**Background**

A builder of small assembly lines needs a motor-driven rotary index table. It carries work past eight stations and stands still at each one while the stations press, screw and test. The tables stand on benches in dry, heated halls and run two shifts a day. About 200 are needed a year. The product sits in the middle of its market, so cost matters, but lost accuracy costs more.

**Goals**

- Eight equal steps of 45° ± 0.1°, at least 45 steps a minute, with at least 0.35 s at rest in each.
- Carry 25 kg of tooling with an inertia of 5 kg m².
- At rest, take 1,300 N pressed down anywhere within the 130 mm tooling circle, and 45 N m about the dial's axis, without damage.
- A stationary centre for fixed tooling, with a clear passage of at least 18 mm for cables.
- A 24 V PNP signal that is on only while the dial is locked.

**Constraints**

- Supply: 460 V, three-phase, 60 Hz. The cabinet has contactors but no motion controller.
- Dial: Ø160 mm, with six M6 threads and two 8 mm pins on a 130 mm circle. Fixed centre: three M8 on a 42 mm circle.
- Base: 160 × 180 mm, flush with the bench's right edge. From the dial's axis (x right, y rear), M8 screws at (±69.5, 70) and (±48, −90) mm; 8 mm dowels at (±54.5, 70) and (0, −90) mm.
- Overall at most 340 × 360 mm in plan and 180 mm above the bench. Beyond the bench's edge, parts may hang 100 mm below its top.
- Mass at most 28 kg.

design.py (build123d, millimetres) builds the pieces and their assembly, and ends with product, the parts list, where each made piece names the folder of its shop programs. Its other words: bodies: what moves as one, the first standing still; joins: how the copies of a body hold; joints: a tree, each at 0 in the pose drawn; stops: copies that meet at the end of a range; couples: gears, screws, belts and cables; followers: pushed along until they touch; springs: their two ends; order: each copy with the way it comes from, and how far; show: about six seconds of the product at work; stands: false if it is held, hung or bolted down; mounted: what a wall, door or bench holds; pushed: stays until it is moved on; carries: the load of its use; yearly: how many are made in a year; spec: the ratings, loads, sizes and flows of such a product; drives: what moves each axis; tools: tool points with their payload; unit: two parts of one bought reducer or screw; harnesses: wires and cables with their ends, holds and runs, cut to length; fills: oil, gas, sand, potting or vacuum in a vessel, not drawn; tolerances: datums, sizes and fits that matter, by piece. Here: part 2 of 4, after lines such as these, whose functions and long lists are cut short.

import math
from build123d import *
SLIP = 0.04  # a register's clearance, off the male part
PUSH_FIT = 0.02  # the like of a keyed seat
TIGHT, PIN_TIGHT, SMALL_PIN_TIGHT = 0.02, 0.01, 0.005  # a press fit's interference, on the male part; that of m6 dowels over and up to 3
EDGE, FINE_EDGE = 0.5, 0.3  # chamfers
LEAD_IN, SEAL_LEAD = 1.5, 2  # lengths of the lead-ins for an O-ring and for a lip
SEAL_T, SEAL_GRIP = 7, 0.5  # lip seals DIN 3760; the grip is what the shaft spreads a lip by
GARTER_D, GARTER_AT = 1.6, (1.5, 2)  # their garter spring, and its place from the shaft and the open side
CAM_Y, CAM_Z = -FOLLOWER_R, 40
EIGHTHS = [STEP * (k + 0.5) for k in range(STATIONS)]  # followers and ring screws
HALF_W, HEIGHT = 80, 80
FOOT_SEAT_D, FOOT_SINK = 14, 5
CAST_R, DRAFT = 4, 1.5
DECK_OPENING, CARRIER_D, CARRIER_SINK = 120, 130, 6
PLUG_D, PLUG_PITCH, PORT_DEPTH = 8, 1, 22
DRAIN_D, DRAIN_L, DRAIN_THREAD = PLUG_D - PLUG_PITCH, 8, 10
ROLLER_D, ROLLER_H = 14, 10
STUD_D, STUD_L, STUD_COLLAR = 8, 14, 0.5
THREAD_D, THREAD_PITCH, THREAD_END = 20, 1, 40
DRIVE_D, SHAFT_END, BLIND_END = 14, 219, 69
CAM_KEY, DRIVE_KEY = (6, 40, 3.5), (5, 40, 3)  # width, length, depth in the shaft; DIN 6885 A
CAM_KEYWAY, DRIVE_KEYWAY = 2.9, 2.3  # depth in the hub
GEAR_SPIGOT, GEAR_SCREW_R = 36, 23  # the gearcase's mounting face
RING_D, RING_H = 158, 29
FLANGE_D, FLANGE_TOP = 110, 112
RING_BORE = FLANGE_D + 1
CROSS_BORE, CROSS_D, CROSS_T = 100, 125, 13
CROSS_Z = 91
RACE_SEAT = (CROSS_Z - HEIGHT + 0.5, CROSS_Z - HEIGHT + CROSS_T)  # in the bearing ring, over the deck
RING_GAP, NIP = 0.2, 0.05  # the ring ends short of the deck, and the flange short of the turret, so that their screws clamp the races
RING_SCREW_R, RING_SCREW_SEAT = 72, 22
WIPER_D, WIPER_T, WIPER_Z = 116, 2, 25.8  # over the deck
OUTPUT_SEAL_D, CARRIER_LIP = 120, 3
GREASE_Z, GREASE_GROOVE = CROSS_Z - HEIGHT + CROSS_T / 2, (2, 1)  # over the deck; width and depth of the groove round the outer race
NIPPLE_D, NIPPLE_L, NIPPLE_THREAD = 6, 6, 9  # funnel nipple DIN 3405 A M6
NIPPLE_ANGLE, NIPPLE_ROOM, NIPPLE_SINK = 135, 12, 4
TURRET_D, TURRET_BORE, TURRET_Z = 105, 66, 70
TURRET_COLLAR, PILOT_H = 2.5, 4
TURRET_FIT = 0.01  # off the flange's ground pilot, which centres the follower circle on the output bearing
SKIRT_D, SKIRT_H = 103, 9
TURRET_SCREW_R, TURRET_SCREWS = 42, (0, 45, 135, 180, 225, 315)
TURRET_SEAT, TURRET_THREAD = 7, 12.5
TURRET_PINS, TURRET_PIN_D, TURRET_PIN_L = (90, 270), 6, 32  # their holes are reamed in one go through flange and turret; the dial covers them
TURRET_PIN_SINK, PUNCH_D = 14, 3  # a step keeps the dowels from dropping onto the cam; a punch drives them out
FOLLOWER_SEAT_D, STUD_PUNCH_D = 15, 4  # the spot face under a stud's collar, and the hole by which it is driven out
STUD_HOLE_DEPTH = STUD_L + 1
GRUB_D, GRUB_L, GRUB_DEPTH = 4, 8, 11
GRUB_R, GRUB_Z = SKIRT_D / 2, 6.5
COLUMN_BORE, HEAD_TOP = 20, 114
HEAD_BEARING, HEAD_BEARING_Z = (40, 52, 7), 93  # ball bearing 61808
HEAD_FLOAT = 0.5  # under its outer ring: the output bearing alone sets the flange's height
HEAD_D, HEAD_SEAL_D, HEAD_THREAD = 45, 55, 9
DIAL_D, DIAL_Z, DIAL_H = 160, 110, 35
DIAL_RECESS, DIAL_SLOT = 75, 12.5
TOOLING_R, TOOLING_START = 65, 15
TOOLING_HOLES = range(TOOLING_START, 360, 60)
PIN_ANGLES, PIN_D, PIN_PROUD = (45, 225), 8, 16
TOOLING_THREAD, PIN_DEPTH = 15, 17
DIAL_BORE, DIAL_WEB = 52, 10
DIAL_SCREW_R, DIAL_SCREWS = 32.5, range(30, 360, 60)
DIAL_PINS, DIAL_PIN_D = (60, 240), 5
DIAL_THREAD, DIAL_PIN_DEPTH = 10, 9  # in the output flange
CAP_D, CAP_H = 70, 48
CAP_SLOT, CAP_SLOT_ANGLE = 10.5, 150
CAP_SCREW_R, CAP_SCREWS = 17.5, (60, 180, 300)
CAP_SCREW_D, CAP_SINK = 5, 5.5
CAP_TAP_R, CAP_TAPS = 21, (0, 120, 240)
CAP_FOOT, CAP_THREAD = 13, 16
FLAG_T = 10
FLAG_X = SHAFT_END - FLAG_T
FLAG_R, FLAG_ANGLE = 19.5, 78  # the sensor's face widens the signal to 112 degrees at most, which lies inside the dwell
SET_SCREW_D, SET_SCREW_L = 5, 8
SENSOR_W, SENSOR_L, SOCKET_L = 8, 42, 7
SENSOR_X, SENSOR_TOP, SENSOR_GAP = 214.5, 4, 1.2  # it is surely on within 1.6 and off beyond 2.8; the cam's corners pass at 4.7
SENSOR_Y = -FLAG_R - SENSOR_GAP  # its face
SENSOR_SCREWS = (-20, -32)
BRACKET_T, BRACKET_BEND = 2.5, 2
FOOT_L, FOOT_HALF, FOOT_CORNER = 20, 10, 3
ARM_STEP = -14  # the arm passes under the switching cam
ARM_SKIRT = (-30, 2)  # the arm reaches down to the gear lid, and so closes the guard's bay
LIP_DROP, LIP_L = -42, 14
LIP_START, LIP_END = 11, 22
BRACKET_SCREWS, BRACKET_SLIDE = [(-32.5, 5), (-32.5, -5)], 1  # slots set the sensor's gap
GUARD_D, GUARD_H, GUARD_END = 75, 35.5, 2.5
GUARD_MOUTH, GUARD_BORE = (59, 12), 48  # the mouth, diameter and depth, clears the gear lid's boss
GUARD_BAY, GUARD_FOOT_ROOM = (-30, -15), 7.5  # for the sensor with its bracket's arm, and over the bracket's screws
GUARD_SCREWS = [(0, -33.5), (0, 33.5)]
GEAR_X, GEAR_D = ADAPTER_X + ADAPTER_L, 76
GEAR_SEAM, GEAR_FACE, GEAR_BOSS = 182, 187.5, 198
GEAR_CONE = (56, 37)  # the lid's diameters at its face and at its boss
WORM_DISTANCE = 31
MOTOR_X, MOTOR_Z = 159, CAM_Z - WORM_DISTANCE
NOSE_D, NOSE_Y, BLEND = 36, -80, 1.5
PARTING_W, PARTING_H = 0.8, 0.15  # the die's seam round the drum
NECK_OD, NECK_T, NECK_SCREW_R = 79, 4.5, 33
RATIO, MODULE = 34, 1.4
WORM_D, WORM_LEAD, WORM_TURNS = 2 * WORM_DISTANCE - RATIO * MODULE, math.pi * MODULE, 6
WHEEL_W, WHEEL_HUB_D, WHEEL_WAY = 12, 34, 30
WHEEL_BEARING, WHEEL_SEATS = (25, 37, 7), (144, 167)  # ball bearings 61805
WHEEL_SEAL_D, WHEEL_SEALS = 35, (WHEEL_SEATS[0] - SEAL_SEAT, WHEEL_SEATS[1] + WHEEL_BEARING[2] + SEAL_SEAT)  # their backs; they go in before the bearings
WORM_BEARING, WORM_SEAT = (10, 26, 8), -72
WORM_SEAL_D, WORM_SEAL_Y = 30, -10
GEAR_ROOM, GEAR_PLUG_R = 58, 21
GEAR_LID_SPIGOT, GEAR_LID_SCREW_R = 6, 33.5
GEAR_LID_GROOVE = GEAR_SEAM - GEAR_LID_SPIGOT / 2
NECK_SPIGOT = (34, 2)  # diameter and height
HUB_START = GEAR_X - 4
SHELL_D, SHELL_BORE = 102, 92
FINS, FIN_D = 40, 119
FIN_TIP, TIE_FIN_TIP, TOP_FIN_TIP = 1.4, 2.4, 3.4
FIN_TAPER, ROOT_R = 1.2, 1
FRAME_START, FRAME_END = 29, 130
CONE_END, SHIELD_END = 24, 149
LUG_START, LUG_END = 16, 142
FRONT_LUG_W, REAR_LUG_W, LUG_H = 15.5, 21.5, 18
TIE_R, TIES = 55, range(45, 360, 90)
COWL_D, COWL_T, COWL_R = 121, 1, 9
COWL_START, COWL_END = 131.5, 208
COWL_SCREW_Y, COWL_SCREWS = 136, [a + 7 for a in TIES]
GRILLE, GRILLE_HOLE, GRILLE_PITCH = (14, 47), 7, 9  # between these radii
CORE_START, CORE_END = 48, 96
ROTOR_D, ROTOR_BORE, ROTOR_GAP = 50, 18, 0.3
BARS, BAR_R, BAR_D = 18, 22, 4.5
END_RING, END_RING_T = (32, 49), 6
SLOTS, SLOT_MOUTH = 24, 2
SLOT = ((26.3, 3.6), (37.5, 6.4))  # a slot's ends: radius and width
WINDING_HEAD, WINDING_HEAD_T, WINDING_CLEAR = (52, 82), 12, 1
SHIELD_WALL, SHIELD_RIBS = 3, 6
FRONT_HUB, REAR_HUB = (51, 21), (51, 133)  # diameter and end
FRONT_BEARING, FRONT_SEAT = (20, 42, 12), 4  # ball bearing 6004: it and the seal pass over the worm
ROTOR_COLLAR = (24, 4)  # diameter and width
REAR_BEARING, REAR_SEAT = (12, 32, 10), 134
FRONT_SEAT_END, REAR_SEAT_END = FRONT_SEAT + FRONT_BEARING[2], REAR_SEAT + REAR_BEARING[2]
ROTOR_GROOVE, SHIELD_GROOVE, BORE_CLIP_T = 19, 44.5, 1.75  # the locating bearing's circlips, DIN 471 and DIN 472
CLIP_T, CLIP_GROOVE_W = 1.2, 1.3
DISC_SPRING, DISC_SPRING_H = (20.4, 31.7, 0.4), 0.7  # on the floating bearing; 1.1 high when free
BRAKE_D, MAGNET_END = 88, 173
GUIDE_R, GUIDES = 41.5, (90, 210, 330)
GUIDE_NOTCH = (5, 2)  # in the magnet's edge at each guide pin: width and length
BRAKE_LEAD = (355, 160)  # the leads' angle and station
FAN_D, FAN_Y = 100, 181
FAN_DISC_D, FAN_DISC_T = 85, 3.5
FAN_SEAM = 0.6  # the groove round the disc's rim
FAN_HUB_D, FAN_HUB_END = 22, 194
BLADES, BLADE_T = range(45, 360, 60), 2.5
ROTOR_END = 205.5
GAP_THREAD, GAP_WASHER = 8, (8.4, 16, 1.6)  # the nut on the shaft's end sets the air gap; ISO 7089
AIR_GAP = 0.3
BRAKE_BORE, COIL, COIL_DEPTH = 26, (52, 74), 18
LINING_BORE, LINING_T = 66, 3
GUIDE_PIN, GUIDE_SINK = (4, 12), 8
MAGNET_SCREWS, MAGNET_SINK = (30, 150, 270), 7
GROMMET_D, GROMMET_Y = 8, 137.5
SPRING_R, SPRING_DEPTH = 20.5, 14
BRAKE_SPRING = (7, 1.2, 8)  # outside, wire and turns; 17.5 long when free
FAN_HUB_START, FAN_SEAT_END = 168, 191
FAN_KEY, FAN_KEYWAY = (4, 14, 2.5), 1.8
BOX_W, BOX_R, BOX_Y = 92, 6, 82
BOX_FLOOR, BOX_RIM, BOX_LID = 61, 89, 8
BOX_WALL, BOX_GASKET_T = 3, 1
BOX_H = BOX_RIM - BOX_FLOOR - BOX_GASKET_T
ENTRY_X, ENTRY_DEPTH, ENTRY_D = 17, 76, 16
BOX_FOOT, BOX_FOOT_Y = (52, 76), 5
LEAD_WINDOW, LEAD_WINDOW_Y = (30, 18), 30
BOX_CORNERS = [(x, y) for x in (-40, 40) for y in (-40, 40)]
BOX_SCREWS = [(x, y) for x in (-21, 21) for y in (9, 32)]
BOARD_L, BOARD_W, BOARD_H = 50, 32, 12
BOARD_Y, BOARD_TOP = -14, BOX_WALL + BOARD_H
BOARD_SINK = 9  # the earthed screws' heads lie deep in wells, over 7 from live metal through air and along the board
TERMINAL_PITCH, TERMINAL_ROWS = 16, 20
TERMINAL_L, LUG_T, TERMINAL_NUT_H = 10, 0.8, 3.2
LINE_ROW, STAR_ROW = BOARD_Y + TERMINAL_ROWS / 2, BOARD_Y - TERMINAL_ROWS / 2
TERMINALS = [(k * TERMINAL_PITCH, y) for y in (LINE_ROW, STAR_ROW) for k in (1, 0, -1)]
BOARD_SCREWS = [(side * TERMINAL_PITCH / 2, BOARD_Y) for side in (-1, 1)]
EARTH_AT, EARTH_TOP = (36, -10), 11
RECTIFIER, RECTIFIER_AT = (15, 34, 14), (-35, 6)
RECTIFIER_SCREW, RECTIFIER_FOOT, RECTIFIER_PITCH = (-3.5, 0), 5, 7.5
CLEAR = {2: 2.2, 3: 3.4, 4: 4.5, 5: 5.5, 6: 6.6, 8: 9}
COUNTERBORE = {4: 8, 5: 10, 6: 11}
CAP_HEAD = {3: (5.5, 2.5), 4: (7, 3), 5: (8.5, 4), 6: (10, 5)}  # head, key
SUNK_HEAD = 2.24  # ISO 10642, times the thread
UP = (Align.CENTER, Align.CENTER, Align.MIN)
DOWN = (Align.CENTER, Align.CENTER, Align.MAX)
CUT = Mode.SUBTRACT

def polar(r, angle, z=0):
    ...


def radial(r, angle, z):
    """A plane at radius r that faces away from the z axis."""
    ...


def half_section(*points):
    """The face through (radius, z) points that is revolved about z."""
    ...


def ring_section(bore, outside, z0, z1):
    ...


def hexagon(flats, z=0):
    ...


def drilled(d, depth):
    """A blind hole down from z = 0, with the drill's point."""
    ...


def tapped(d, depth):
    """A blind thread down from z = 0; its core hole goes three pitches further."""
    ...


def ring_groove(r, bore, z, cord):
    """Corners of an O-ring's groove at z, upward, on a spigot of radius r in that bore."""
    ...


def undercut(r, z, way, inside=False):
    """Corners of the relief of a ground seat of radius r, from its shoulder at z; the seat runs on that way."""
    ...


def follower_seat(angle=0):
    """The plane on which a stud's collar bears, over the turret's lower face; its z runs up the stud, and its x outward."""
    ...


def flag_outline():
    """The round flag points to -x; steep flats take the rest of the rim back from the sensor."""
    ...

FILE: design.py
def make_switching_cam():
    with BuildPart() as cam:
        extrude(flag_outline(), FLAG_T)
        Hole(DRIVE_D / 2)
        chamfer(cam.edges().filter_by(Plane.XY), FINE_EDGE)
        with Locations(radial(0, 0, FLAG_T / 2)):
            Cylinder(SET_SCREW_D / 2, FLAG_R, align=UP, mode=CUT)  # tapped
    return cam.part


def bend_section(leg, other_leg):
    """A square bend of the bracket's sheet: outer corner at the origin, legs toward -x and +y."""
    with BuildSketch() as bend:
        Polygon((-leg, 0), (0, 0), (0, other_leg), (-BRACKET_T, other_leg), (-BRACKET_T, BRACKET_T), (-leg, BRACKET_T), align=None)
        fillet(bend.vertices().sort_by_distance((0, 0))[0], BRACKET_BEND + BRACKET_T)
        fillet(bend.vertices().sort_by_distance((-BRACKET_T, BRACKET_T))[0], BRACKET_BEND)
    return bend.sketch


def make_sensor_bracket():
    """About the cam axis: the foot lies on the gear lid at z = 0, the arm carries the sensor, a lip stiffens it."""
    back, reach = SENSOR_Y + BRACKET_T, SENSOR_X - GEAR_FACE
    bend, flag, tip = BRACKET_BEND + BRACKET_T, FLAG_X - GEAR_FACE - 2, reach + SENSOR_W / 2
    with BuildPart() as bracket:
        with BuildSketch(Plane.YZ.offset(SENSOR_Y)):
            Polygon(
                (-FOOT_HALF, bend), (FOOT_HALF, bend), (FOOT_HALF, flag), (ARM_STEP, flag), (ARM_STEP, tip), (LIP_DROP + bend + 1, tip),
                (LIP_DROP + bend + 1, LIP_END), (LIP_DROP + bend, LIP_END), (LIP_DROP + bend, LIP_START),
                ARM_SKIRT, (-FOOT_HALF - 2, ARM_SKIRT[1]), (-FOOT_HALF - 2, bend + 2), (-FOOT_HALF, bend + 2), align=None,
            )
            with Locations(*[(y, reach) for y in SENSOR_SCREWS]):
                Circle(CLEAR[3] / 2, mode=CUT)
        extrude(amount=BRACKET_T)
        extrude(Pos(back, FOOT_HALF) * (Plane.XZ * bend_section(FOOT_L, bend)), 2 * FOOT_HALF, dir=(0, -1, 0))
        extrude(Pos(back, LIP_DROP, LIP_START) * bend_section(LIP_L, bend), LIP_END - LIP_START, dir=(0, 0, 1))
        fillet(bracket.edges().filter_by(Axis.Z).group_by(Axis.X)[0], FOOT_CORNER)
        with BuildSketch():
            with Locations(*BRACKET_SCREWS):
                SlotCenterToCenter(BRACKET_SLIDE, CLEAR[4])
        extrude(amount=BRACKET_T, mode=CUT)
    return bracket.part


def make_flag_guard():
    """About the cam axis, on the gear lid at z = 0. It slides over flag and sensor; the bracket's arm closes its bay."""
    (mouth, mouth_h), room = GUARD_MOUTH, GUARD_H - GUARD_END
    with BuildPart() as guard:
        Cylinder(GUARD_D / 2, GUARD_H, align=UP)
        chamfer(guard.edges().group_by(Axis.Z)[-1], EDGE)
        Cylinder(mouth / 2, mouth_h, align=UP, mode=CUT)
        Cylinder(GUARD_BORE / 2, room, align=UP, mode=CUT)
        with Locations((GUARD_BAY[0], SENSOR_TOP + 1.5)):
            Box(GUARD_BAY[1] - GUARD_BAY[0], GUARD_D, room, align=(Align.MIN, Align.MAX, Align.MIN), mode=CUT)
        with Locations((SENSOR_Y, 0)):
            Box(GUARD_D, 2 * FOOT_HALF + 2, GUARD_FOOT_ROOM, align=(Align.MAX, Align.CENTER, Align.MIN), mode=CUT)
        with Locations(*GUARD_SCREWS):
            Hole(CLEAR[4] / 2)
    return guard.part


# ---------------------------------------------------------------- output


def make_seal_carrier():
    """Centres the bearing ring on the deck and carries the outer race"""
    outside, seal, top = (CARRIER_D - SLIP) / 2, OUTPUT_SEAL_D / 2, CROSS_Z - HEIGHT + CARRIER_SINK
    with BuildPart() as carrier:
        section = half_section(
            (seal + EDGE, 0), (outside - EDGE, 0), (outside, EDGE), *ring_groove(outside, CARRIER_D, CARRIER_SINK / 2, 1.5),
            (outside, top - EDGE), (outside - EDGE, top), (seal - 3, top), (seal - 3, top - CARRIER_LIP), (seal, top - CARRIER_LIP), (seal, 1),
        )
        revolve(section, Axis.Z)
    return carrier.part


def make_bearing_ring():
    outside, register, race, lip = RING_D / 2, CARRIER_D / 2, CROSS_D / 2, RING_BORE / 2
    (under, over), wiper = RACE_SEAT, WIPER_D / 2
    with BuildPart() as ring:
        section = half_section(
            (register + EDGE, RING_GAP), (outside - EDGE, RING_GAP), (outside, RING_GAP + EDGE), (outside, RING_H - EDGE), (outside - EDGE, RING_H),
            (lip, RING_H), (lip, WIPER_Z + WIPER_T), (wiper, WIPER_Z + WIPER_T), (wiper, WIPER_Z), (lip, WIPER_Z),
            (lip, over + 0.5), (lip + 2, over + 0.5), (lip + 2, over), *undercut(race, over, -1, inside=True),  # bearing seat 125 H7
            (race, under + EDGE), (race + EDGE, under), *undercut(register, under, -1, inside=True), (register, RING_GAP + EDGE),
        )
        revolve(section, Axis.Z)
        with Locations(*[polar(RING_SCREW_R, a, RING_H) for a in EIGHTHS]):
            CounterBoreHole(CLEAR[5] / 2, COUNTERBORE[5] / 2, RING_H - RING_SCREW_SEAT)
        # Grease goes from the sunk nipple round the groove into the bearing; the spent grease leaves under the wiper's lip
        width, depth = GREASE_GROOVE
        revolve(ring_section(CROSS_D, CROSS_D + 2 * depth, GREASE_Z - width / 2, GREASE_Z + width / 2), Axis.Z, mode=CUT)
        with Locations(radial(outside - NIPPLE_SINK, NIPPLE_ANGLE, GREASE_Z)):
            Cylinder(NIPPLE_ROOM / 2, NIPPLE_SINK + 1, align=UP, mode=CUT)
            add(tapped(NIPPLE_D, NIPPLE_THREAD), mode=CUT)
    return ring.part


def make_turret():
    """Holds the followers' studs; its rim is the seal's land, and the skirt keeps the grub screws' holes off the lip"""
    rim, skirt, bore, collar, top = TURRET_D / 2, SKIRT_D / 2, TURRET_BORE / 2, FLANGE_D / 2, CROSS_Z - TURRET_Z
    with BuildPart() as turret:
        section = half_section(
            (bore, EDGE), (bore + EDGE, 0), (skirt - EDGE, 0), (skirt, EDGE), (skirt, SKIRT_H), (rim, SKIRT_H + SEAL_LEAD),
            *reversed(undercut(rim, top - TURRET_COLLAR, -1)), (collar, top - TURRET_COLLAR),
            (collar, top - FINE_EDGE), (collar - FINE_EDGE, top), (bore + EDGE, top), (bore, top - EDGE),
        )
        revolve(section, Axis.Z)
        with Locations(*[follower_seat(a) for a in EIGHTHS]):
            Cylinder(FOLLOWER_SEAT_D / 2, ROLLER_H, align=DOWN, mode=CUT)
            Cylinder(STUD_PUNCH_D / 2, top + 1, align=UP, mode=CUT)
            Cylinder(STUD_D / 2, STUD_HOLE_DEPTH, align=UP, mode=CUT)
        with Locations(-Plane.XY), Locations(*[polar(TURRET_SCREW_R, a) for a in TURRET_SCREWS]):
            CounterBoreHole(CLEAR[6] / 2, COUNTERBORE[6] / 2, TURRET_SEAT)
        with Locations(*[polar(TURRET_SCREW_R, a, top) for a in TURRET_PINS]):
            add(drilled(TURRET_PIN_D, TURRET_PIN_SINK + 1), mode=CUT)
            Hole(PUNCH_D / 2)
        with Locations(*[radial(skirt - GRUB_DEPTH, a, GRUB_Z) for a in EIGHTHS]):
            Cylinder(GRUB_D / 2, GRUB_DEPTH + 1, align=UP, mode=CUT)  # tapped
    return turret.part


def make_output_flange():
    """The turret's top is at z = 0; the bearing seats are 100 k6 and 52 H7, and the turret's pilot is ground with them."""
    top, floor, seat = FLANGE_TOP - CROSS_Z, HEAD_BEARING_Z - HEAD_FLOAT - CROSS_Z, HEAD_BEARING[1] / 2
    pilot, race, rim, seal = (TURRET_BORE - TURRET_FIT) / 2, (CROSS_BORE + TIGHT) / 2, (FLANGE_D - SLIP) / 2, HEAD_SEAL_D / 2
    with BuildPart() as flange:
        section = half_section(
            (seat - 1.5, -PILOT_H), (pilot - EDGE, -PILOT_H), (pilot, EDGE - PILOT_H),
            *reversed(undercut(pilot, NIP, -1)), (race - EDGE, NIP), (race, 1),
            *reversed(undercut(race, CROSS_T, -1)), (rim, CROSS_T), (rim, top - EDGE), (rim - EDGE, top),
            (seal + EDGE, top), (seal, top - EDGE), (seal, top - SEAL_T), (seat + EDGE, top - SEAL_T), (seat, top - SEAL_T - EDGE),
            *reversed(undercut(seat, floor, 1, inside=True)), (seat - 1.5, floor),
        )
        revolve(section, Axis.Z)
        with Locations(Location((0, 0, NIP), (180, 0, 0))):
            with Locations(*[polar(TURRET_SCREW_R, a) for a in TURRET_SCREWS]):
                add(tapped(6, TURRET_THREAD), mode=CUT)
        with Locations(*[polar(TURRET_SCREW_R, a, top) for a in TURRET_PINS]):
            Hole(TURRET_PIN_D / 2)
        with Locations(*[polar(DIAL_SCREW_R, a, top) for a in DIAL_SCREWS]):
            add(tapped(5, DIAL_THREAD), mode=CUT)
        with Locations(*[polar(DIAL_SCREW_R, a, top) for a in DIAL_PINS]):
            add(drilled(DIAL_PIN_D, DIAL_PIN_DEPTH), mode=CUT)
    return flange.part


def make_dial():
    with BuildPart() as dial:
        Cylinder(DIAL_D / 2, DIAL_H, align=UP)
        with Locations((0, 0, DIAL_H)):
            CounterBoreHole(DIAL_BORE / 2, DIAL_RECESS / 2, DIAL_H - DIAL_WEB)
        Cylinder(FLANGE_D / 2, FLANGE_TOP - DIAL_Z, align=UP, mode=CUT)  # register
        levels = dial.edges().filter_by(GeomType.CIRCLE).group_by(Axis.Z)
        chamfer(levels[0] + levels[-1], EDGE)
        Box(DIAL_D, DIAL_SLOT, DIAL_H, align=(Align.MAX, Align.CENTER, Align.MIN), mode=CUT)
        with Locations((0, 0, DIAL_H)):
            with Locations(*[polar(TOOLING_R, a) for a in TOOLING_HOLES]):
                add(tapped(6, TOOLING_THREAD), mode=CUT)
                Cone(3, 3 + FINE_EDGE, FINE_EDGE, align=DOWN, mode=CUT)
            with Locations(*[polar(TOOLING_R, a) for a in PIN_ANGLES]):
                add(drilled(PIN_D, PIN_DEPTH), mode=CUT)
        with Locations(*[polar(DIAL_SCREW_R, a) for a in DIAL_SCREWS]):
            Hole(CLEAR[5] / 2)
        with Locations(*[polar(DIAL_SCREW_R, a) for a in DIAL_PINS]):
            Hole((DIAL_PIN_D + PUSH_FIT) / 2)  # F7: the dial lifts off, and the dowels stay in the flange
    return dial.part


def make_centre_cap():
    bore, foot, rim = COLUMN_BORE / 2, HEAD_D / 2, CAP_D / 2
    with BuildPart() as cap:
        section = half_section(
            (bore, 0), (foot, 0), (foot, CAP_FOOT), (rim - EDGE, CAP_FOOT), (rim, CAP_FOOT + EDGE), (rim, CAP_H - 1), (rim - 1, CAP_H),
            (bore + EDGE, CAP_H), (bore, CAP_H - EDGE),
        )
        revolve(section, Axis.Z)
        Box(CAP_D, CAP_SLOT, CAP_H, rotation=(0, 0, CAP_SLOT_ANGLE), align=(Align.MIN, Align.CENTER, Align.MIN), mode=CUT)
        with Locations((0, 0, CAP_H)):
            with Locations(*[polar(CAP_SCREW_R, a) for a in CAP_SCREWS]):
                CounterBoreHole(CLEAR[CAP_SCREW_D] / 2, COUNTERBORE[CAP_SCREW_D] / 2, CAP_SINK)
            with Locations(*[polar(CAP_TAP_R, a) for a in CAP_TAPS]):
                add(tapped(8, CAP_THREAD), mode=CUT)
                Cone(4, 4 + FINE_EDGE, FINE_EDGE, align=DOWN, mode=CUT)
    return cap.part


# ---------------------------------------------------------------- gearmotor, bought as one unit
# Gear pieces are about the cam axis, with z along x; motor pieces about the motor axis, with z along y.

ON_MOTOR = Plane((MOTOR_X, 0, MOTOR_Z), x_dir=(-1, 0, 0), z_dir=(0, 1, 0))
WORM_IN_CASE = Plane((-CAM_Y, -WORM_DISTANCE, MOTOR_X), x_dir=(0, 0, -1), z_dir=(1, 0, 0))
ON_BOX = Plane((MOTOR_X, BOX_Y, MOTOR_Z - BOX_FLOOR), x_dir=(-1, 0, 0), z_dir=(0, 0, -1))
GROMMET_SEAT = radial(SHELL_D / 2 - 1, BRAKE_LEAD[0], GROMMET_Y)
GEAR_SCREWS = [polar(GEAR_SCREW_R, a) for a in range(45, 360, 90)]
GEAR_LID_SCREWS = [polar(GEAR_LID_SCREW_R, a) for a in range(45, 360, 90)]
NECK_SCREWS = [polar(NECK_SCREW_R, a) for a in (200, 270, 340)]


def make_gearcase():
    drum, hub, neck, (spigot, spigot_h) = GEAR_D / 2, (GEAR_SPIGOT - SLIP) / 2, NECK_OD / 2, NECK_SPIGOT
    worm_axis = Axis(WORM_IN_CASE.origin, WORM_IN_CASE.z_dir)
    with BuildPart() as barrel:
        with BuildSketch(WORM_IN_CASE.offset(NOSE_Y)):
            Circle(NOSE_D / 2)
            Rectangle(NOSE_D, WORM_DISTANCE, align=(Align.CENTER, Align.MIN))
        extrude(amount=-NOSE_Y)
        fillet(barrel.edges().group_by(Axis.X)[0], BLEND)
    with BuildPart() as case:
        body = half_section((0, HUB_START), (hub, HUB_START), (hub, GEAR_X), (drum - 1, GEAR_X), (drum, GEAR_X + 1), (drum, GEAR_SEAM), (0, GEAR_SEAM))
        revolve(body.rotate(Axis.Z, 90), Axis.Z)
        add(barrel)
        fillet(case.edges(Select.NEW).filter_by(GeomType.LINE, reverse=True), 2 * BLEND)
        revolve(ring_section(GEAR_ROOM, GEAR_D + 2 * PARTING_H, MOTOR_X - PARTING_W / 2, MOTOR_X + PARTING_W / 2), Axis.Z)
        revolve(WORM_IN_CASE * half_section((0, -NECK_T), (neck, -NECK_T), (neck, -EDGE), (neck - EDGE, 0), (0, 0)), worm_axis)
        # Oil plug under the worm; rooms of wheel and worm with their bearing and seal seats
        with Locations(WORM_IN_CASE), Locations(radial(GEAR_PLUG_R, 270, CAM_Y)):
            Cylinder(FOOT_SEAT_D / 2, DRAIN_L, align=DOWN)
            Cylinder(PLUG_D / 2, GEAR_PLUG_R, align=DOWN, mode=CUT)
        seal, race, seat, wall = WHEEL_SEAL_D / 2, WHEEL_BEARING[1] / 2, WHEEL_SEATS[0], WHEEL_SEATS[0] + WHEEL_BEARING[2]
        room = half_section(
            (0, HUB_START), (WHEEL_WAY / 2, HUB_START), (WHEEL_WAY / 2, WHEEL_SEALS[0]), (seal, WHEEL_SEALS[0]), (seal, seat), (race, seat), (race, wall),
            (GEAR_ROOM / 2, wall), (GEAR_ROOM / 2, GEAR_SEAM), (0, GEAR_SEAM),
        )
        revolve(room, Axis.Z, mode=CUT)
        bore = WORM_BEARING[1] / 2
        tunnel = half_section(
            (0, WORM_SEAT - 2), (bore - 2, WORM_SEAT - 2), (bore - 2, WORM_SEAT), (bore, WORM_SEAT), (bore, WORM_SEAL_Y),
            (WORM_SEAL_D / 2, WORM_SEAL_Y), (WORM_SEAL_D / 2, -spigot_h), (spigot / 2, -spigot_h), (spigot / 2, 0), (0, 0),
        )
        revolve(WORM_IN_CASE * tunnel, worm_axis, mode=CUT)
        with Locations((0, 0, GEAR_SEAM)), Locations(*GEAR_LID_SCREWS):
            add(drilled(4, 10), mode=CUT)
        with Locations(Location((0, 0, GEAR_X), (180, 0, 0))), Locations(*GEAR_SCREWS):
            add(drilled(5, 12), mode=CUT)
        with Locations(WORM_IN_CASE), Locations(*NECK_SCREWS):
            Hole(CLEAR[5] / 2, NECK_T)
    return case.part


def make_gear_lid():
    drum, spigot, seal, race = GEAR_D / 2, (GEAR_ROOM - SLIP) / 2, WHEEL_SEAL_D / 2, WHEEL_BEARING[1] / 2
    mouth, seat, inside = WHEEL_SEATS[1], WHEEL_SEATS[1] + WHEEL_BEARING[2], GEAR_SEAM - GEAR_LID_SPIGOT
    with BuildPart() as lid:
        section = half_section(
            (race, mouth), (race + 3, mouth), (race + 3, inside), (spigot, inside), *ring_groove(spigot, GEAR_ROOM, GEAR_LID_GROOVE, 1.5),
            (spigot, GEAR_SEAM), (drum - FINE_EDGE, GEAR_SEAM), (drum, GEAR_SEAM + FINE_EDGE), (drum, GEAR_FACE),
            (GEAR_CONE[0] / 2, GEAR_FACE), (GEAR_CONE[1] / 2, GEAR_BOSS), (WHEEL_WAY / 2, GEAR_BOSS),
            (WHEEL_WAY / 2, WHEEL_SEALS[1]), (seal, WHEEL_SEALS[1]), (seal, seat), (race, seat),
        )
        revolve(section, Axis.Z)
        rims = lid.edges().filter_by(GeomType.CIRCLE).filter_by_position(Axis.Z, GEAR_FACE, GEAR_BOSS)
        fillet(rims.sort_by(SortBy.RADIUS)[1:], 2)
        with Locations((SENSOR_Y + BRACKET_T + BRACKET_SLIDE, 0, GEAR_FACE)):
            Box(20, GEAR_D, 20, align=(Align.MAX, Align.CENTER, Align.MIN), mode=CUT)  # pad for the bracket
        with Locations((0, 0, GEAR_FACE)):
            with Locations(*GEAR_LID_SCREWS):
                CounterSinkHole(CLEAR[4] / 2, SUNK_HEAD * 2, counter_sink_angle=90)
            with Locations(*BRACKET_SCREWS, *GUARD_SCREWS):
                Hole(2)
    return lid.part


def wheel_hub():
    """The bronze rim is cast into the hub's six notches"""
    with BuildSketch() as hub:
        Circle(WHEEL_HUB_D / 2)
        with PolarLocations(WHEEL_HUB_D / 2, 6, 30):
            Circle(2.5, mode=CUT)
    return hub.sketch


def make_hollow_shaft():
    seat, start, end = WHEEL_BEARING[0] / 2, WHEEL_SEATS[0] + WHEEL_BEARING[2], WHEEL_SEATS[1]
    with BuildPart() as shaft:
        section = half_section((0, HUB_START), (seat, HUB_START), (seat, start), (seat + 1.5, start), (seat + 1.5, end), (seat, end), (seat, GEAR_BOSS), (0, GEAR_BOSS))
        revolve(section, Axis.Z)
        extrude(Pos(0, 0, MOTOR_X) * wheel_hub(), WHEEL_W / 2, both=True)
        Cylinder(DRIVE_D / 2, GEAR_BOSS, align=UP, mode=CUT)
        Box(DRIVE_D / 2 + DRIVE_KEYWAY, DRIVE_KEY[0], GEAR_BOSS, align=(Align.MIN, Align.CENTER, Align.MIN), mode=CUT)  # DIN 6885
    return shaft.part


def make_worm_wheel():
    """The flanks are drawn straight"""
    pitch = RATIO * MODULE / 2
    twist = math.degrees(WHEEL_W * MODULE / WORM_D / pitch)
    flank = ((-1.4 * MODULE, 0.9 * MODULE), (0, 0.68 * MODULE), (MODULE, 0.27 * MODULE))
    with BuildSketch() as teeth:
        Circle(pitch - 1.25 * MODULE)
        with PolarLocations(pitch, RATIO, 270 - twist / 2):
            Polygon(*[(r, -w) for r, w in flank], *reversed(flank), align=None)
    with BuildPart() as wheel:
        with Locations((0, 0, MOTOR_X - WHEEL_W / 2)):
            add(Solid.extrude_linear_with_rotation(teeth.face(), (0, 0, 0), (0, 0, WHEEL_W), twist))
        extrude(Pos(0, 0, MOTOR_X) * wheel_hub(), WHEEL_W, both=True, mode=CUT)
    return wheel.part


def worm_thread():
    """One right-hand turn of the worm, as a ridge sunk into its core."""
    pitch, slope = WORM_D / 2, math.tan(math.radians(20))
    flank = [(pitch + h, WORM_LEAD / 4 - h * slope) for h in (-1.4 * MODULE, MODULE)]
    section = half_section(*flank, *[(r, -z) for r, z in reversed(flank)])
    return Solid.sweep(section, Edge.make_helix(WORM_LEAD, WORM_LEAD, pitch), is_frenet=True)


def make_rotor_shaft():
    """The worm is cut on its front end"""
    nose, root, front, core, rear, end = WORM_BEARING[0] / 2, WORM_D / 2 - 1.2 * MODULE, FRONT_BEARING[0] / 2, ROTOR_BORE / 2, REAR_BEARING[0] / 2, GAP_THREAD / 2
    nose_end, land, collar, collar_end = WORM_SEAT + WORM_BEARING[2], WORM_SEAL_Y - SEAL_LEAD, ROTOR_COLLAR[0] / 2, FRONT_SEAT_END + ROTOR_COLLAR[1]
    with BuildPart() as shaft:
        section = half_section(
            (0, WORM_SEAT), (nose, WORM_SEAT), (nose, nose_end), (root, nose_end), (root, land - 3 * SEAL_LEAD), (front - 1, land - SEAL_LEAD), (front, land),
            (front, FRONT_SEAT_END), (collar, FRONT_SEAT_END), (collar, collar_end), (core, collar_end + 3),
            (core, CORE_END), (core - 1, CORE_END + 2), (core - 1, REAR_SEAT), (rear, REAR_SEAT), (rear, FAN_SEAT_END),
            (end, FAN_SEAT_END), (end, ROTOR_END - EDGE), (end - EDGE, ROTOR_END), (1.5, ROTOR_END), (0, ROTOR_END - 2.5),
        )
        revolve(section, Axis.Z)
        with Locations(*[Location((0, 0, CAM_Y + WORM_LEAD * (k - WORM_TURNS / 2)), 270) for k in range(WORM_TURNS)]):
            add(worm_thread())
        revolve(ring_section(ROTOR_GROOVE, FRONT_BEARING[0], FRONT_SEAT - CLIP_GROOVE_W, FRONT_SEAT), Axis.Z, mode=CUT)
        # The fan's keyway, DIN 6885
        width, length, depth = FAN_KEY
        with BuildSketch(radial(rear - depth, 0, FAN_Y)):
            SlotOverall(length, width)
        extrude(amount=width, mode=CUT)
    return shaft.part


def rotor_bars():
    with BuildSketch() as bars:
        with PolarLocations(BAR_R, BARS, 90):
            Circle(BAR_D / 2)
    return bars.sketch


def make_rotor_core():
    with BuildPart() as core:
        with BuildSketch(Plane.XY.offset(CORE_START)):
            Circle(ROTOR_D / 2)
            Circle((ROTOR_BORE - TIGHT) / 2, mode=CUT)
            add(rotor_bars(), mode=CUT)
        extrude(amount=CORE_END - CORE_START)
    return core.part

def make_rotor_cage():
    """Cast into the core: bars, and two end rings with wings that stir the air"""
    with BuildPart() as cage:
        extrude(Pos(0, 0, CORE_START) * rotor_bars(), CORE_END - CORE_START)
        for face, way in ((CORE_START, -1), (CORE_END, 1)):
            revolve(ring_section(*END_RING, face, face + way * END_RING_T), Axis.Z)
            with Locations((0, 0, face + way * END_RING_T)), PolarLocations(sum(END_RING) / 4, BARS // 2):
                Box(6, 2, 2 * END_RING_T - 2)
    return cage.part


def stator_slots():
    """They widen outward, so that the teeth have parallel sides."""
    with BuildSketch() as slots:
        with PolarLocations(0, SLOTS):
            Polygon(*[(r, -w / 2) for r, w in SLOT], *[(r, w / 2) for r, w in reversed(SLOT)], align=None)
        chamfer(slots.vertices(), 1)
    return slots.sketch


def make_stator_core():
    with BuildPart() as core:
        with BuildSketch(Plane.XY.offset(CORE_START)):
            Circle((SHELL_BORE + TIGHT) / 2)
            Circle(ROTOR_D / 2 + ROTOR_GAP, mode=CUT)
            add(stator_slots(), mode=CUT)
            with PolarLocations(ROTOR_D / 2, SLOTS):
                Rectangle(2 * SLOT_MOUTH, SLOT_MOUTH, mode=CUT)
        extrude(amount=CORE_END - CORE_START)
    return core.part


def make_stator_winding():
    """Four poles; the wires of a slot and of a head are drawn as one"""
    (bore, outside), reach = WINDING_HEAD, WINDING_CLEAR + WINDING_HEAD_T / 2
    with BuildPart() as winding:
        with BuildSketch(Plane.XZ):
            with Locations(*[((bore + outside) / 4, y) for y in (CORE_START - reach, CORE_END + reach)]):
                RectangleRounded((outside - bore) / 2, WINDING_HEAD_T, 4)
        revolve(axis=Axis.Z)
        extrude(Pos(0, 0, CORE_START - reach) * stator_slots(), CORE_END - CORE_START + 2 * reach)
    return winding.part


def fin(tip):
    side = [(SHELL_D / 2 - 1, (tip + FIN_TAPER) / 2), (FIN_D / 2, tip / 2)]
    with BuildSketch() as section:
        Polygon(*[(r, -w) for r, w in side], *reversed(side), align=None)
        fillet(section.vertices().group_by(Axis.X)[-1], EDGE)
    return section.sketch


def box_foot():
    """In the terminal box's plane, with the way for the leads"""
    with BuildSketch() as foot:
        with Locations((0, BOX_FOOT_Y)):
            Rectangle(*BOX_FOOT)
        with Locations((0, LEAD_WINDOW_Y)):
            Rectangle(*LEAD_WINDOW, mode=CUT)
    return foot.sketch


def make_motor_frame():
    pitch, seat = 360 / FINS, Plane((0, BOX_GASKET_T - BOX_FLOOR, BOX_Y), x_dir=(1, 0, 0), z_dir=(0, -1, 0))
    thin, pairs = fin(FIN_TIP), [(90, fin(TOP_FIN_TIP)), *[(angle, fin(TIE_FIN_TIP)) for angle in TIES]]
    with BuildPart() as frame:
        with BuildSketch(Plane.XY.offset(FRAME_START)) as section:
            Circle(SHELL_D / 2)
            with PolarLocations(0, FINS, pitch / 2):
                add(thin)
            for angle, thick in pairs:
                with PolarLocations(0, 2, angle - pitch / 2, 2 * pitch):
                    add(thick)
            fillet(section.edges().filter_by(GeomType.LINE).vertices().sort_by_distance((0, 0))[: 2 * FINS], ROOT_R)
        extrude(amount=FRAME_END - FRAME_START)
        extrude(seat * box_foot(), -BOX_FLOOR / 2)
        with Locations(seat):
            with Locations((0, LEAD_WINDOW_Y)):
                Box(*LEAD_WINDOW, BOX_FLOOR / 2, align=DOWN, mode=CUT)
            with Locations(*BOX_SCREWS, *BOARD_SCREWS):
                add(drilled(4, 10), mode=CUT)
        Cylinder(SHELL_BORE / 2, FRAME_END, align=UP, mode=CUT)
    return frame.part


def tie_lugs(start, end, width, angle):
    """From the frame to their rounded ends."""
    outside = COWL_D / 2 - COWL_T
    with BuildPart() as lugs:
        with BuildSketch(Plane.XY.offset(start)) as section:
            with PolarLocations(outside + 1 - LUG_H / 2, len(TIES), angle):
                Trapezoid(width, LUG_H, 80, rotation=-90)
            Circle(outside, mode=Mode.INTERSECT)
            fillet(section.vertices().sort_by_distance((0, 0))[-2 * len(TIES):], BLEND)
        extrude(amount=end - start)
        fillet(lugs.edges().filter_by_position(Axis.Z, end - EDGE, end + EDGE), 2 * EDGE)
    return lugs.part


def shield_ribs(section):
    with BuildPart() as ribs:
        for k in range(SHIELD_RIBS):
            extrude(section.rotate(Axis.Z, 360 / SHIELD_RIBS * k), SHIELD_WALL / 2, both=True)
    return ribs.part


def make_front_shield():
    neck, shell, bore, race, spigot = NECK_OD / 2, SHELL_D / 2, SHELL_BORE / 2, FRONT_BEARING[1] / 2, (NECK_SPIGOT[0] - SLIP) / 2
    hub, hub_end, floor, nose, rim = FRONT_HUB[0] / 2, FRONT_HUB[1], 2 * SHIELD_WALL, EDGE - NECK_SPIGOT[1], FRAME_START + SHIELD_WALL
    with BuildPart() as shield:
        outside = half_section((0, nose), (spigot, nose), (spigot, 0), (neck - EDGE, 0), (neck, EDGE), (neck, SHIELD_WALL), (shell, CONE_END), (shell, rim), (0, rim))
        revolve(outside, Axis.Z)
        fillet(shield.edges().filter_by(GeomType.CIRCLE).filter_by_position(Axis.Z, SHIELD_WALL, CONE_END), CAST_R)
        add(tie_lugs(FRAME_START, LUG_START, FRONT_LUG_W, TIES[0]))
        fillet(shield.edges(Select.NEW).filter_by_position(Axis.Z, 0, FRAME_START - EDGE), BLEND)
        revolve(ring_section(SHELL_BORE, FIN_D, FRAME_START, rim), Axis.Z, mode=CUT)
        # Hub with the locating bearing's seat, ribs and screw bosses
        room = half_section(
            (0, nose), (WORM_SEAL_D / 2 - EDGE, nose), (WORM_SEAL_D / 2 - EDGE, FRONT_SEAT), (race, FRONT_SEAT), (race, hub_end), (hub, hub_end), (hub + 1, floor),
            (neck - SHIELD_WALL, floor), (bore - SHIELD_WALL, hub_end), (bore - SHIELD_WALL, rim), (0, rim),
        )
        revolve(room, Axis.Z, mode=CUT)
        revolve(ring_section(2 * race, SHIELD_GROOVE, FRONT_SEAT_END, FRONT_SEAT_END + BORE_CLIP_T + 0.1), Axis.Z, mode=CUT)
        add(shield_ribs(half_section((hub, floor - 1), (neck - 2, floor - 1), (bore - 2, hub_end - 2), (hub, hub_end - 2))))
        with Locations(*NECK_SCREWS):
            Cylinder(5, FRONT_SEAT_END, align=UP)
            Hole(2.5, 12)
        with Locations(*[polar(TIE_R, a) for a in TIES]):
            Hole(2)
    return shield.part


def make_rear_shield():
    shell, bore, race, way = SHELL_D / 2, SHELL_BORE / 2, REAR_BEARING[1] / 2, DISC_SPRING[0] / 2 - 1
    hub, hub_end, floor, seat, rim = REAR_HUB[0] / 2, REAR_HUB[1], SHIELD_END - 5, REAR_SEAT_END + DISC_SPRING_H, FRAME_END - SHIELD_WALL
    with BuildPart() as shield:
        revolve(half_section((0, rim), (shell, rim), (shell - 1, LUG_END + 3), (bore, SHIELD_END), (0, SHIELD_END)), Axis.Z)
        fillet(shield.edges().filter_by(GeomType.CIRCLE).sort_by(Axis.Z)[-2:], CAST_R)
        add(tie_lugs(FRAME_END, LUG_END, REAR_LUG_W, (TIES[0] + COWL_SCREWS[0]) / 2))
        fillet(shield.edges(Select.NEW).filter_by_position(Axis.Z, FRAME_END + EDGE, SHIELD_END), BLEND)
        revolve(ring_section(SHELL_BORE, FIN_D, rim, FRAME_END), Axis.Z, mode=CUT)
        # Hub with the floating bearing's seat and the magnet's threads, and ribs
        room = half_section(
            (0, rim), (bore - SHIELD_WALL, rim), (bore - SHIELD_WALL, floor), (hub + 1, floor), (hub, hub_end), (race, hub_end),
            (race, seat), (way, seat), (way, SHIELD_END), (0, SHIELD_END),
        )
        revolve(room, Axis.Z, mode=CUT)
        add(shield_ribs(half_section((hub, hub_end + 2), (bore, floor - 2), (bore, floor + 1), (hub, floor + 1))))
        with Locations(*[polar(SPRING_R, a, SHIELD_END) for a in MAGNET_SCREWS]):
            add(tapped(4, 10), mode=CUT)
        with Locations(*[polar(TIE_R, a, LUG_END) for a in TIES]):
            Hole(CLEAR[4] / 2)
        with Locations(*[radial(COWL_D / 2, a, COWL_SCREW_Y) for a in COWL_SCREWS]):
            Cylinder(2, 9, align=DOWN, mode=CUT)
        with Locations(GROMMET_SEAT):
            CounterBoreHole(GROMMET_D / 2, GROMMET_D / 2 + 1, 1, 10)
            Cylinder(GROMMET_D / 2 + 1, 2, align=UP, mode=CUT)
    return shield.part


def make_grommet():
    r, bore = GROMMET_D / 2, 1.5
    with BuildPart() as grommet:
        revolve(half_section((bore, -7), (r, -7), (r, -1), (r + 1, -1), (r + 1, 0.5), (bore + 1, 0.5), (bore, -0.5)), Axis.Z)
    return grommet.part


def make_brake_magnet():
    with BuildPart() as magnet:
        revolve(ring_section(BRAKE_BORE, BRAKE_D, SHIELD_END, MAGNET_END), Axis.Z)
        chamfer(magnet.edges().filter_by(GeomType.CIRCLE), FINE_EDGE)
        revolve(ring_section(*COIL, MAGNET_END - COIL_DEPTH, MAGNET_END), Axis.Z, mode=CUT)
        with Locations(*[polar(SPRING_R, a, MAGNET_END) for a in GUIDES]):
            Hole((BRAKE_SPRING[0] + 0.5) / 2, SPRING_DEPTH)
        with Locations(*[polar(GUIDE_R, a, MAGNET_END) for a in GUIDES]):
            Hole(GUIDE_PIN[0] / 2, GUIDE_SINK)
        with Locations(*[radial(GUIDE_R, a, MAGNET_END) for a in GUIDES]):
            Box(2 * GUIDE_NOTCH[1], GUIDE_NOTCH[0], BRAKE_D / 2 - GUIDE_R + 1, align=UP, mode=CUT)
        with Locations(*[polar(SPRING_R, a, MAGNET_END) for a in MAGNET_SCREWS]):
            CounterBoreHole(CLEAR[4] / 2, COUNTERBORE[4] / 2, MAGNET_SINK)
        add(coil_outlet(), mode=CUT)
    return magnet.part


def coil_outlet():
    """The potting runs out through the magnet's wall round the leads."""
    return Solid.make_cylinder(3, (BRAKE_D - COIL[1]) / 2 + 1, radial(COIL[1] / 2 - 0.5, *BRAKE_LEAD))


def make_brake_coil():
    with BuildPart() as coil:
        revolve(ring_section(*COIL, MAGNET_END - COIL_DEPTH, MAGNET_END - 1), Axis.Z)
        add(coil_outlet())
    return coil.part


def make_coil_spring(outside, wire, turns, length):
    """At its fitted length, with ground ends."""
    with BuildPart() as spring:
        with BuildLine():
            path = Helix(length / turns, length, (outside - wire) / 2)
        with BuildSketch(Plane(path @ 0, z_dir=path % 0)):
            Circle(wire / 2)
        sweep(is_frenet=True)
        Box(2 * outside, 2 * outside, length, align=UP, mode=Mode.INTERSECT)
    return spring.part


def make_brake_armature():
    """Slides on three pins in notches of its rim."""
    with BuildPart() as armature:
        with BuildSketch(Plane.XY.offset(MAGNET_END + AIR_GAP)):
            Circle(BRAKE_D / 2)
            Circle(BRAKE_BORE / 2, mode=CUT)
            with PolarLocations(BRAKE_D / 2, len(GUIDES), GUIDES[0]):
                SlotCenterToCenter(BRAKE_D - 2 * GUIDE_R, GUIDE_PIN[0] + 0.1, mode=CUT)
        extrude(amount=FAN_Y - LINING_T - MAGNET_END - AIR_GAP)
    return armature.part


def make_fan():
    """Its back is the brake's friction face. It slides on its key; a spring keeps it against the gap nut."""
    bore, hub, disc, tip, back = (REAR_BEARING[0] + SLIP) / 2, FAN_HUB_D / 2, FAN_DISC_D / 2, FAN_D / 2, FAN_Y + FAN_DISC_T
    with BuildPart() as fan:
        section = half_section((bore, FAN_HUB_START), (hub, FAN_HUB_START), (hub, FAN_Y), (disc, FAN_Y), (disc, back), (hub + 1, back + 3), (hub, FAN_HUB_END), (bore, FAN_HUB_END))
        revolve(section, Axis.Z)
        seam = FAN_Y + (FAN_DISC_T - FAN_SEAM) / 2
        revolve(ring_section(FAN_DISC_D - 2 * FAN_SEAM, FAN_DISC_D + 1, seam, seam + FAN_SEAM), Axis.Z, mode=CUT)
        blade = half_section((hub - 1, back - 1), (disc - 1, back - 1), (tip, back + 6), (tip, back + 12), (disc + 1, back + 16), (hub - 1, FAN_HUB_END - 3))
        for angle in BLADES:
            extrude(blade.rotate(Axis.Z, angle), BLADE_T / 2, both=True)
        Box(REAR_BEARING[0] / 2 + FAN_KEYWAY, FAN_KEY[0], FAN_HUB_END, align=(Align.MIN, Align.CENTER, Align.MIN), mode=CUT)  # DIN 6885
    return fan.part


def make_fan_cowl():
    rows = [k * GRILLE_PITCH for k in range(-5, 6)]
    with BuildPart() as cowl:
        with Locations((0, 0, COWL_START)):
            Cylinder(COWL_D / 2, COWL_END - COWL_START, align=UP)
        fillet(cowl.edges().sort_by(Axis.Z)[-1], COWL_R)
        offset(amount=-COWL_T, openings=cowl.faces().sort_by(Axis.Z)[0])
        # Grille
        with BuildSketch(Plane.XY.offset(COWL_END)):
            with Locations(*[(x, y) for x in rows for y in rows if GRILLE[0] < math.hypot(x, y) < GRILLE[1]]):
                Rectangle(GRILLE_HOLE, GRILLE_HOLE)
        extrude(amount=-COWL_T, mode=CUT)
        with Locations(*[radial(COWL_D / 2, a, COWL_SCREW_Y) for a in COWL_SCREWS]):
            Hole(CLEAR[4] / 2, 3)
    return cowl.part


def box_room():
    with BuildSketch() as room:
        Rectangle(BOX_W - 2 * BOX_WALL, BOX_W - 2 * BOX_WALL)
        with Locations(*BOX_CORNERS):
            Circle(5, mode=CUT)
    return room.sketch


def make_terminal_box():
    """Its floor is at z = 0; the cable entries face +y."""
    with BuildPart() as box:
        with BuildSketch():
            RectangleRounded(BOX_W, BOX_W, BOX_R)
        extrude(amount=BOX_H)
        extrude(Pos(0, 0, BOX_WALL) * box_room(), BOX_H, mode=CUT)
        with Locations((0, 0, BOX_H)), Locations(*BOX_CORNERS):
            add(drilled(4, 12), mode=CUT)
        with Locations((0, LEAD_WINDOW_Y)):
            Box(*LEAD_WINDOW, BOX_WALL, align=UP, mode=CUT)
        with Locations(*BOX_SCREWS, *BOARD_SCREWS):
            Hole(CLEAR[4] / 2)
        with Locations(RECTIFIER_AT), Locations(RECTIFIER_SCREW):
            Hole(1.5)  # M3
        with Locations(EARTH_AT):
            Cylinder(5, EARTH_TOP, align=UP)
            with Locations((0, 0, EARTH_TOP)):
                add(drilled(4, 8.5), mode=CUT)
        with Locations(Location((0, BOX_W / 2, ENTRY_DEPTH - BOX_FLOOR), (-90, 0, 0))), GridLocations(2 * ENTRY_X, 0, 2, 1):
            Hole(ENTRY_D / 2, BOX_WALL)
    return box.part


def make_box_gasket():
    with BuildPart() as gasket:
        extrude(box_foot(), BOX_GASKET_T)
        with Locations(*BOX_SCREWS, *BOARD_SCREWS):
            Hole(CLEAR[4] / 2)
    return gasket.part


def make_lid_gasket():
    with BuildPart() as gasket:
        with BuildSketch():
            RectangleRounded(BOX_W - EDGE, BOX_W - EDGE, BOX_R)
            add(box_room(), mode=CUT)
            with Locations(*BOX_CORNERS):
                Circle(CLEAR[4] / 2, mode=CUT)
        extrude(amount=BOX_GASKET_T)
    return gasket.part


def make_terminal_lid():
    with BuildPart() as lid:
        with BuildSketch():
            RectangleRounded(BOX_W, BOX_W, BOX_R)
        extrude(amount=BOX_LID)
        fillet(lid.edges().group_by(Axis.Z)[-1], 2)
        chamfer(lid.edges().group_by(Axis.Z)[0], EDGE)
        extrude(box_room(), BOX_LID - 2, mode=CUT)
        with Locations((0, 0, BOX_LID)), Locations(*BOX_CORNERS):
            CounterBoreHole(CLEAR[4] / 2, 3.75, 4)
    return lid.part


def make_terminal_board():
    """Six brass M4 studs are moulded in: U1, V1 and W1 toward the cable entries, W2, U2 and V2 behind them"""
    with BuildPart() as board:
        with Locations((0, BOARD_Y)):
            Box(BOARD_L, BOARD_W, BOARD_H, align=UP)
        fillet(board.edges().filter_by(Axis.Z), 3)
        with Locations((0, 0, BOARD_H)):
            with Locations(*TERMINALS):
                Cylinder(2, TERMINAL_L, align=UP)
            with Locations((0, LINE_ROW + 2)), GridLocations(TERMINAL_PITCH, 0, 2, 1):
                Box(1.5, 8, TERMINAL_L, align=UP)
            with Locations(*BOARD_SCREWS):
                CounterBoreHole(CLEAR[4] / 2, COUNTERBORE[4] / 2, BOARD_SINK)
    return board.part


def make_star_link():
    with BuildPart() as link:
        with BuildSketch():
            SlotCenterToCenter(2 * TERMINAL_PITCH, 7)
            with GridLocations(TERMINAL_PITCH, 0, 3, 1):
                Circle(CLEAR[4] / 2, mode=CUT)
        extrude(amount=LUG_T)
    return link.part


def make_rectifier():
    with BuildPart() as rectifier:
        Box(*RECTIFIER, align=UP)
        fillet(rectifier.edges().filter_by(Axis.Z), BLEND)
        with Locations((2, 0, RECTIFIER[2])), GridLocations(0, RECTIFIER_PITCH, 1, 4):
            Hole(2, 2)
        with Locations((*RECTIFIER_SCREW, RECTIFIER[2])):
            CounterBoreHole(CLEAR[3] / 2, 3, RECTIFIER[2] - RECTIFIER_FOOT)
    return rectifier.part


# ---------------------------------------------------------------- standard parts


def shank(d, length):
    tip = min(0.12 * d, 0.6)
    return [(0, -length), (d / 2 - tip, -length), (d / 2, tip - length)]


def make_cap_screw(d, length):
    head, key = CAP_HEAD[d]
    with BuildPart() as screw:
        revolve(half_section(*shank(d, length), (d / 2, 0), (head / 2, 0), (head / 2, 0.9 * d), (head / 2 - 0.08 * d, d), (0, d)), Axis.Z)
        extrude(hexagon(key, 0.45 * d), d, dir=(0, 0, 1), mode=CUT)
    return screw.part


def make_sunk_screw(d, length):
    head = SUNK_HEAD * d
    with BuildPart() as screw:
        revolve(half_section(*shank(d, length), (d / 2, (d - head) / 2), (head / 2, 0), (0, 0)), Axis.Z)
        extrude(hexagon({4: 2.5, 5: 3, 6: 4}[d]), 0.44 * d, dir=(0, 0, -1), mode=CUT)
    return screw.part


def make_pan_screw(d, length):
    with BuildPart() as screw:
        revolve(half_section(*shank(d, length), (d / 2, 0), (d, 0), (d, 0.78 * d), (0, 0.78 * d)), Axis.Z)
        fillet(screw.edges().sort_by(Axis.Z)[-1], 0.4 * d)
        with Locations((0, 0, 0.35 * d)), PolarLocations(0, 2, 0, 180):
            Box(d, 0.25 * d, d, align=UP, mode=CUT)
    return screw.part


def make_set_screw(d, length, point=0.5):
    with BuildPart() as screw:
        revolve(half_section((0, -length), (d / 2 - point, -length), (d / 2, point - length), (d / 2, 0), (0, 0)), Axis.Z)
        extrude(hexagon(d / 2), 0.4 * length, dir=(0, 0, -1), mode=CUT)
    return screw.part


def make_pin(d, length, align=UP):
    with BuildPart() as pin:
        Cylinder(d / 2, length, align=align)
        chamfer(pin.edges().filter_by(GeomType.CIRCLE), d / 10)
    return pin.part


def make_tooling_pin():
    with BuildPart() as pin:
        add(make_pin(PIN_D + PIN_TIGHT, 2 * PIN_PROUD))
        with Locations((0, 0, 2 * PIN_PROUD)):
            add(tapped(5, 8), mode=CUT)
    return pin.part


def make_nut(d, flats, height):
    corner = flats / math.sqrt(3)
    with BuildPart() as nut:
        extrude(hexagon(flats), height, dir=(0, 0, 1))
        section = half_section((d / 2, 0), (flats / 2 - 0.05, 0), (corner + 0.1, 0.5), (corner + 0.1, height - 0.5), (flats / 2 - 0.05, height), (d / 2, height))
        revolve(section, Axis.Z, mode=Mode.INTERSECT)
    return nut.part


def make_hex_screw(d, length, flats, height):
    with BuildPart() as screw:
        add(make_nut(d, flats, height))
        revolve(half_section(*shank(d, length), (d / 2, height), (0, height)), Axis.Z)
    return screw.part


def make_gap_nut():
    """Nylon-insert nut ISO 7040 M8."""
    with BuildPart() as nut:
        add(make_nut(GAP_THREAD, 13, 6.8))
        revolve(half_section((GAP_THREAD / 2, 6.8), (6.1, 6.8), (5.2, 9.2), (GAP_THREAD / 2, 9.2)), Axis.Z)
    return nut.part


def make_disc_spring():
    bore, outside, t = DISC_SPRING
    with BuildPart() as spring:
        revolve(half_section((outside / 2, 0), (outside / 2, t), (bore / 2, DISC_SPRING_H), (bore / 2, DISC_SPRING_H - t)), Axis.Z)
    return spring.part


def make_ring(bore, outside, height):
    with BuildPart() as ring:
        revolve(ring_section(bore, outside, 0, height), Axis.Z)
    return ring.part


def make_locknut(d, outside, height, slot):
    with BuildPart() as nut:
        revolve(half_section((d / 2, 0), (outside / 2 - 3, 0), (outside / 2, 1.7), (outside / 2, height), (d / 2, height)), Axis.Z)
        with PolarLocations(outside / 2, 4):
            Box(4, slot, height, align=UP, mode=CUT)
    return nut.part


def make_tab_washer():
    """MB4: the inner tab lies in the shaft's slot; of the eleven dished outer tabs, one is bent into a slot of the locknut."""
    dished = half_section((12.5, 0), (13.3, 0), (18, 2.2), (17.6, 3.1), (13.1, 1), (12.5, 1))
    locking = half_section((12.5, 0), (13.3, 0), (15.1, 0.9), (15.1, 5), (14.1, 5), (14.1, 1.5), (13.1, 1), (12.5, 1))
    with BuildPart() as washer:
        with BuildSketch():
            Circle(13)
            Circle(THREAD_D / 2 + 0.1, mode=CUT)
            with Locations((THREAD_D / 2, 0)):
                Rectangle(3, 3.8)
        extrude(amount=1)
        for k, tab in enumerate([locking] + [dished] * 10):
            extrude(tab.rotate(Axis.Z, 360 / 11 * k), 1.9, both=True)
    return washer.part


def make_key(width, length):
    with BuildPart() as key:
        with BuildSketch():
            SlotOverall(length, width)
        extrude(amount=width)
    return key.part


def make_o_ring(bore, cord):
    with BuildPart() as ring:
        Torus((bore + cord) / 2, cord / 2)
    return ring.part


def make_garter(bore):
    """A lip seal's ring of coiled wire; the turns are drawn as one"""
    with BuildPart() as garter:
        with Locations((0, 0, GARTER_AT[1])):
            Torus(bore / 2 + GARTER_AT[0], GARTER_D / 2)
    return garter.part
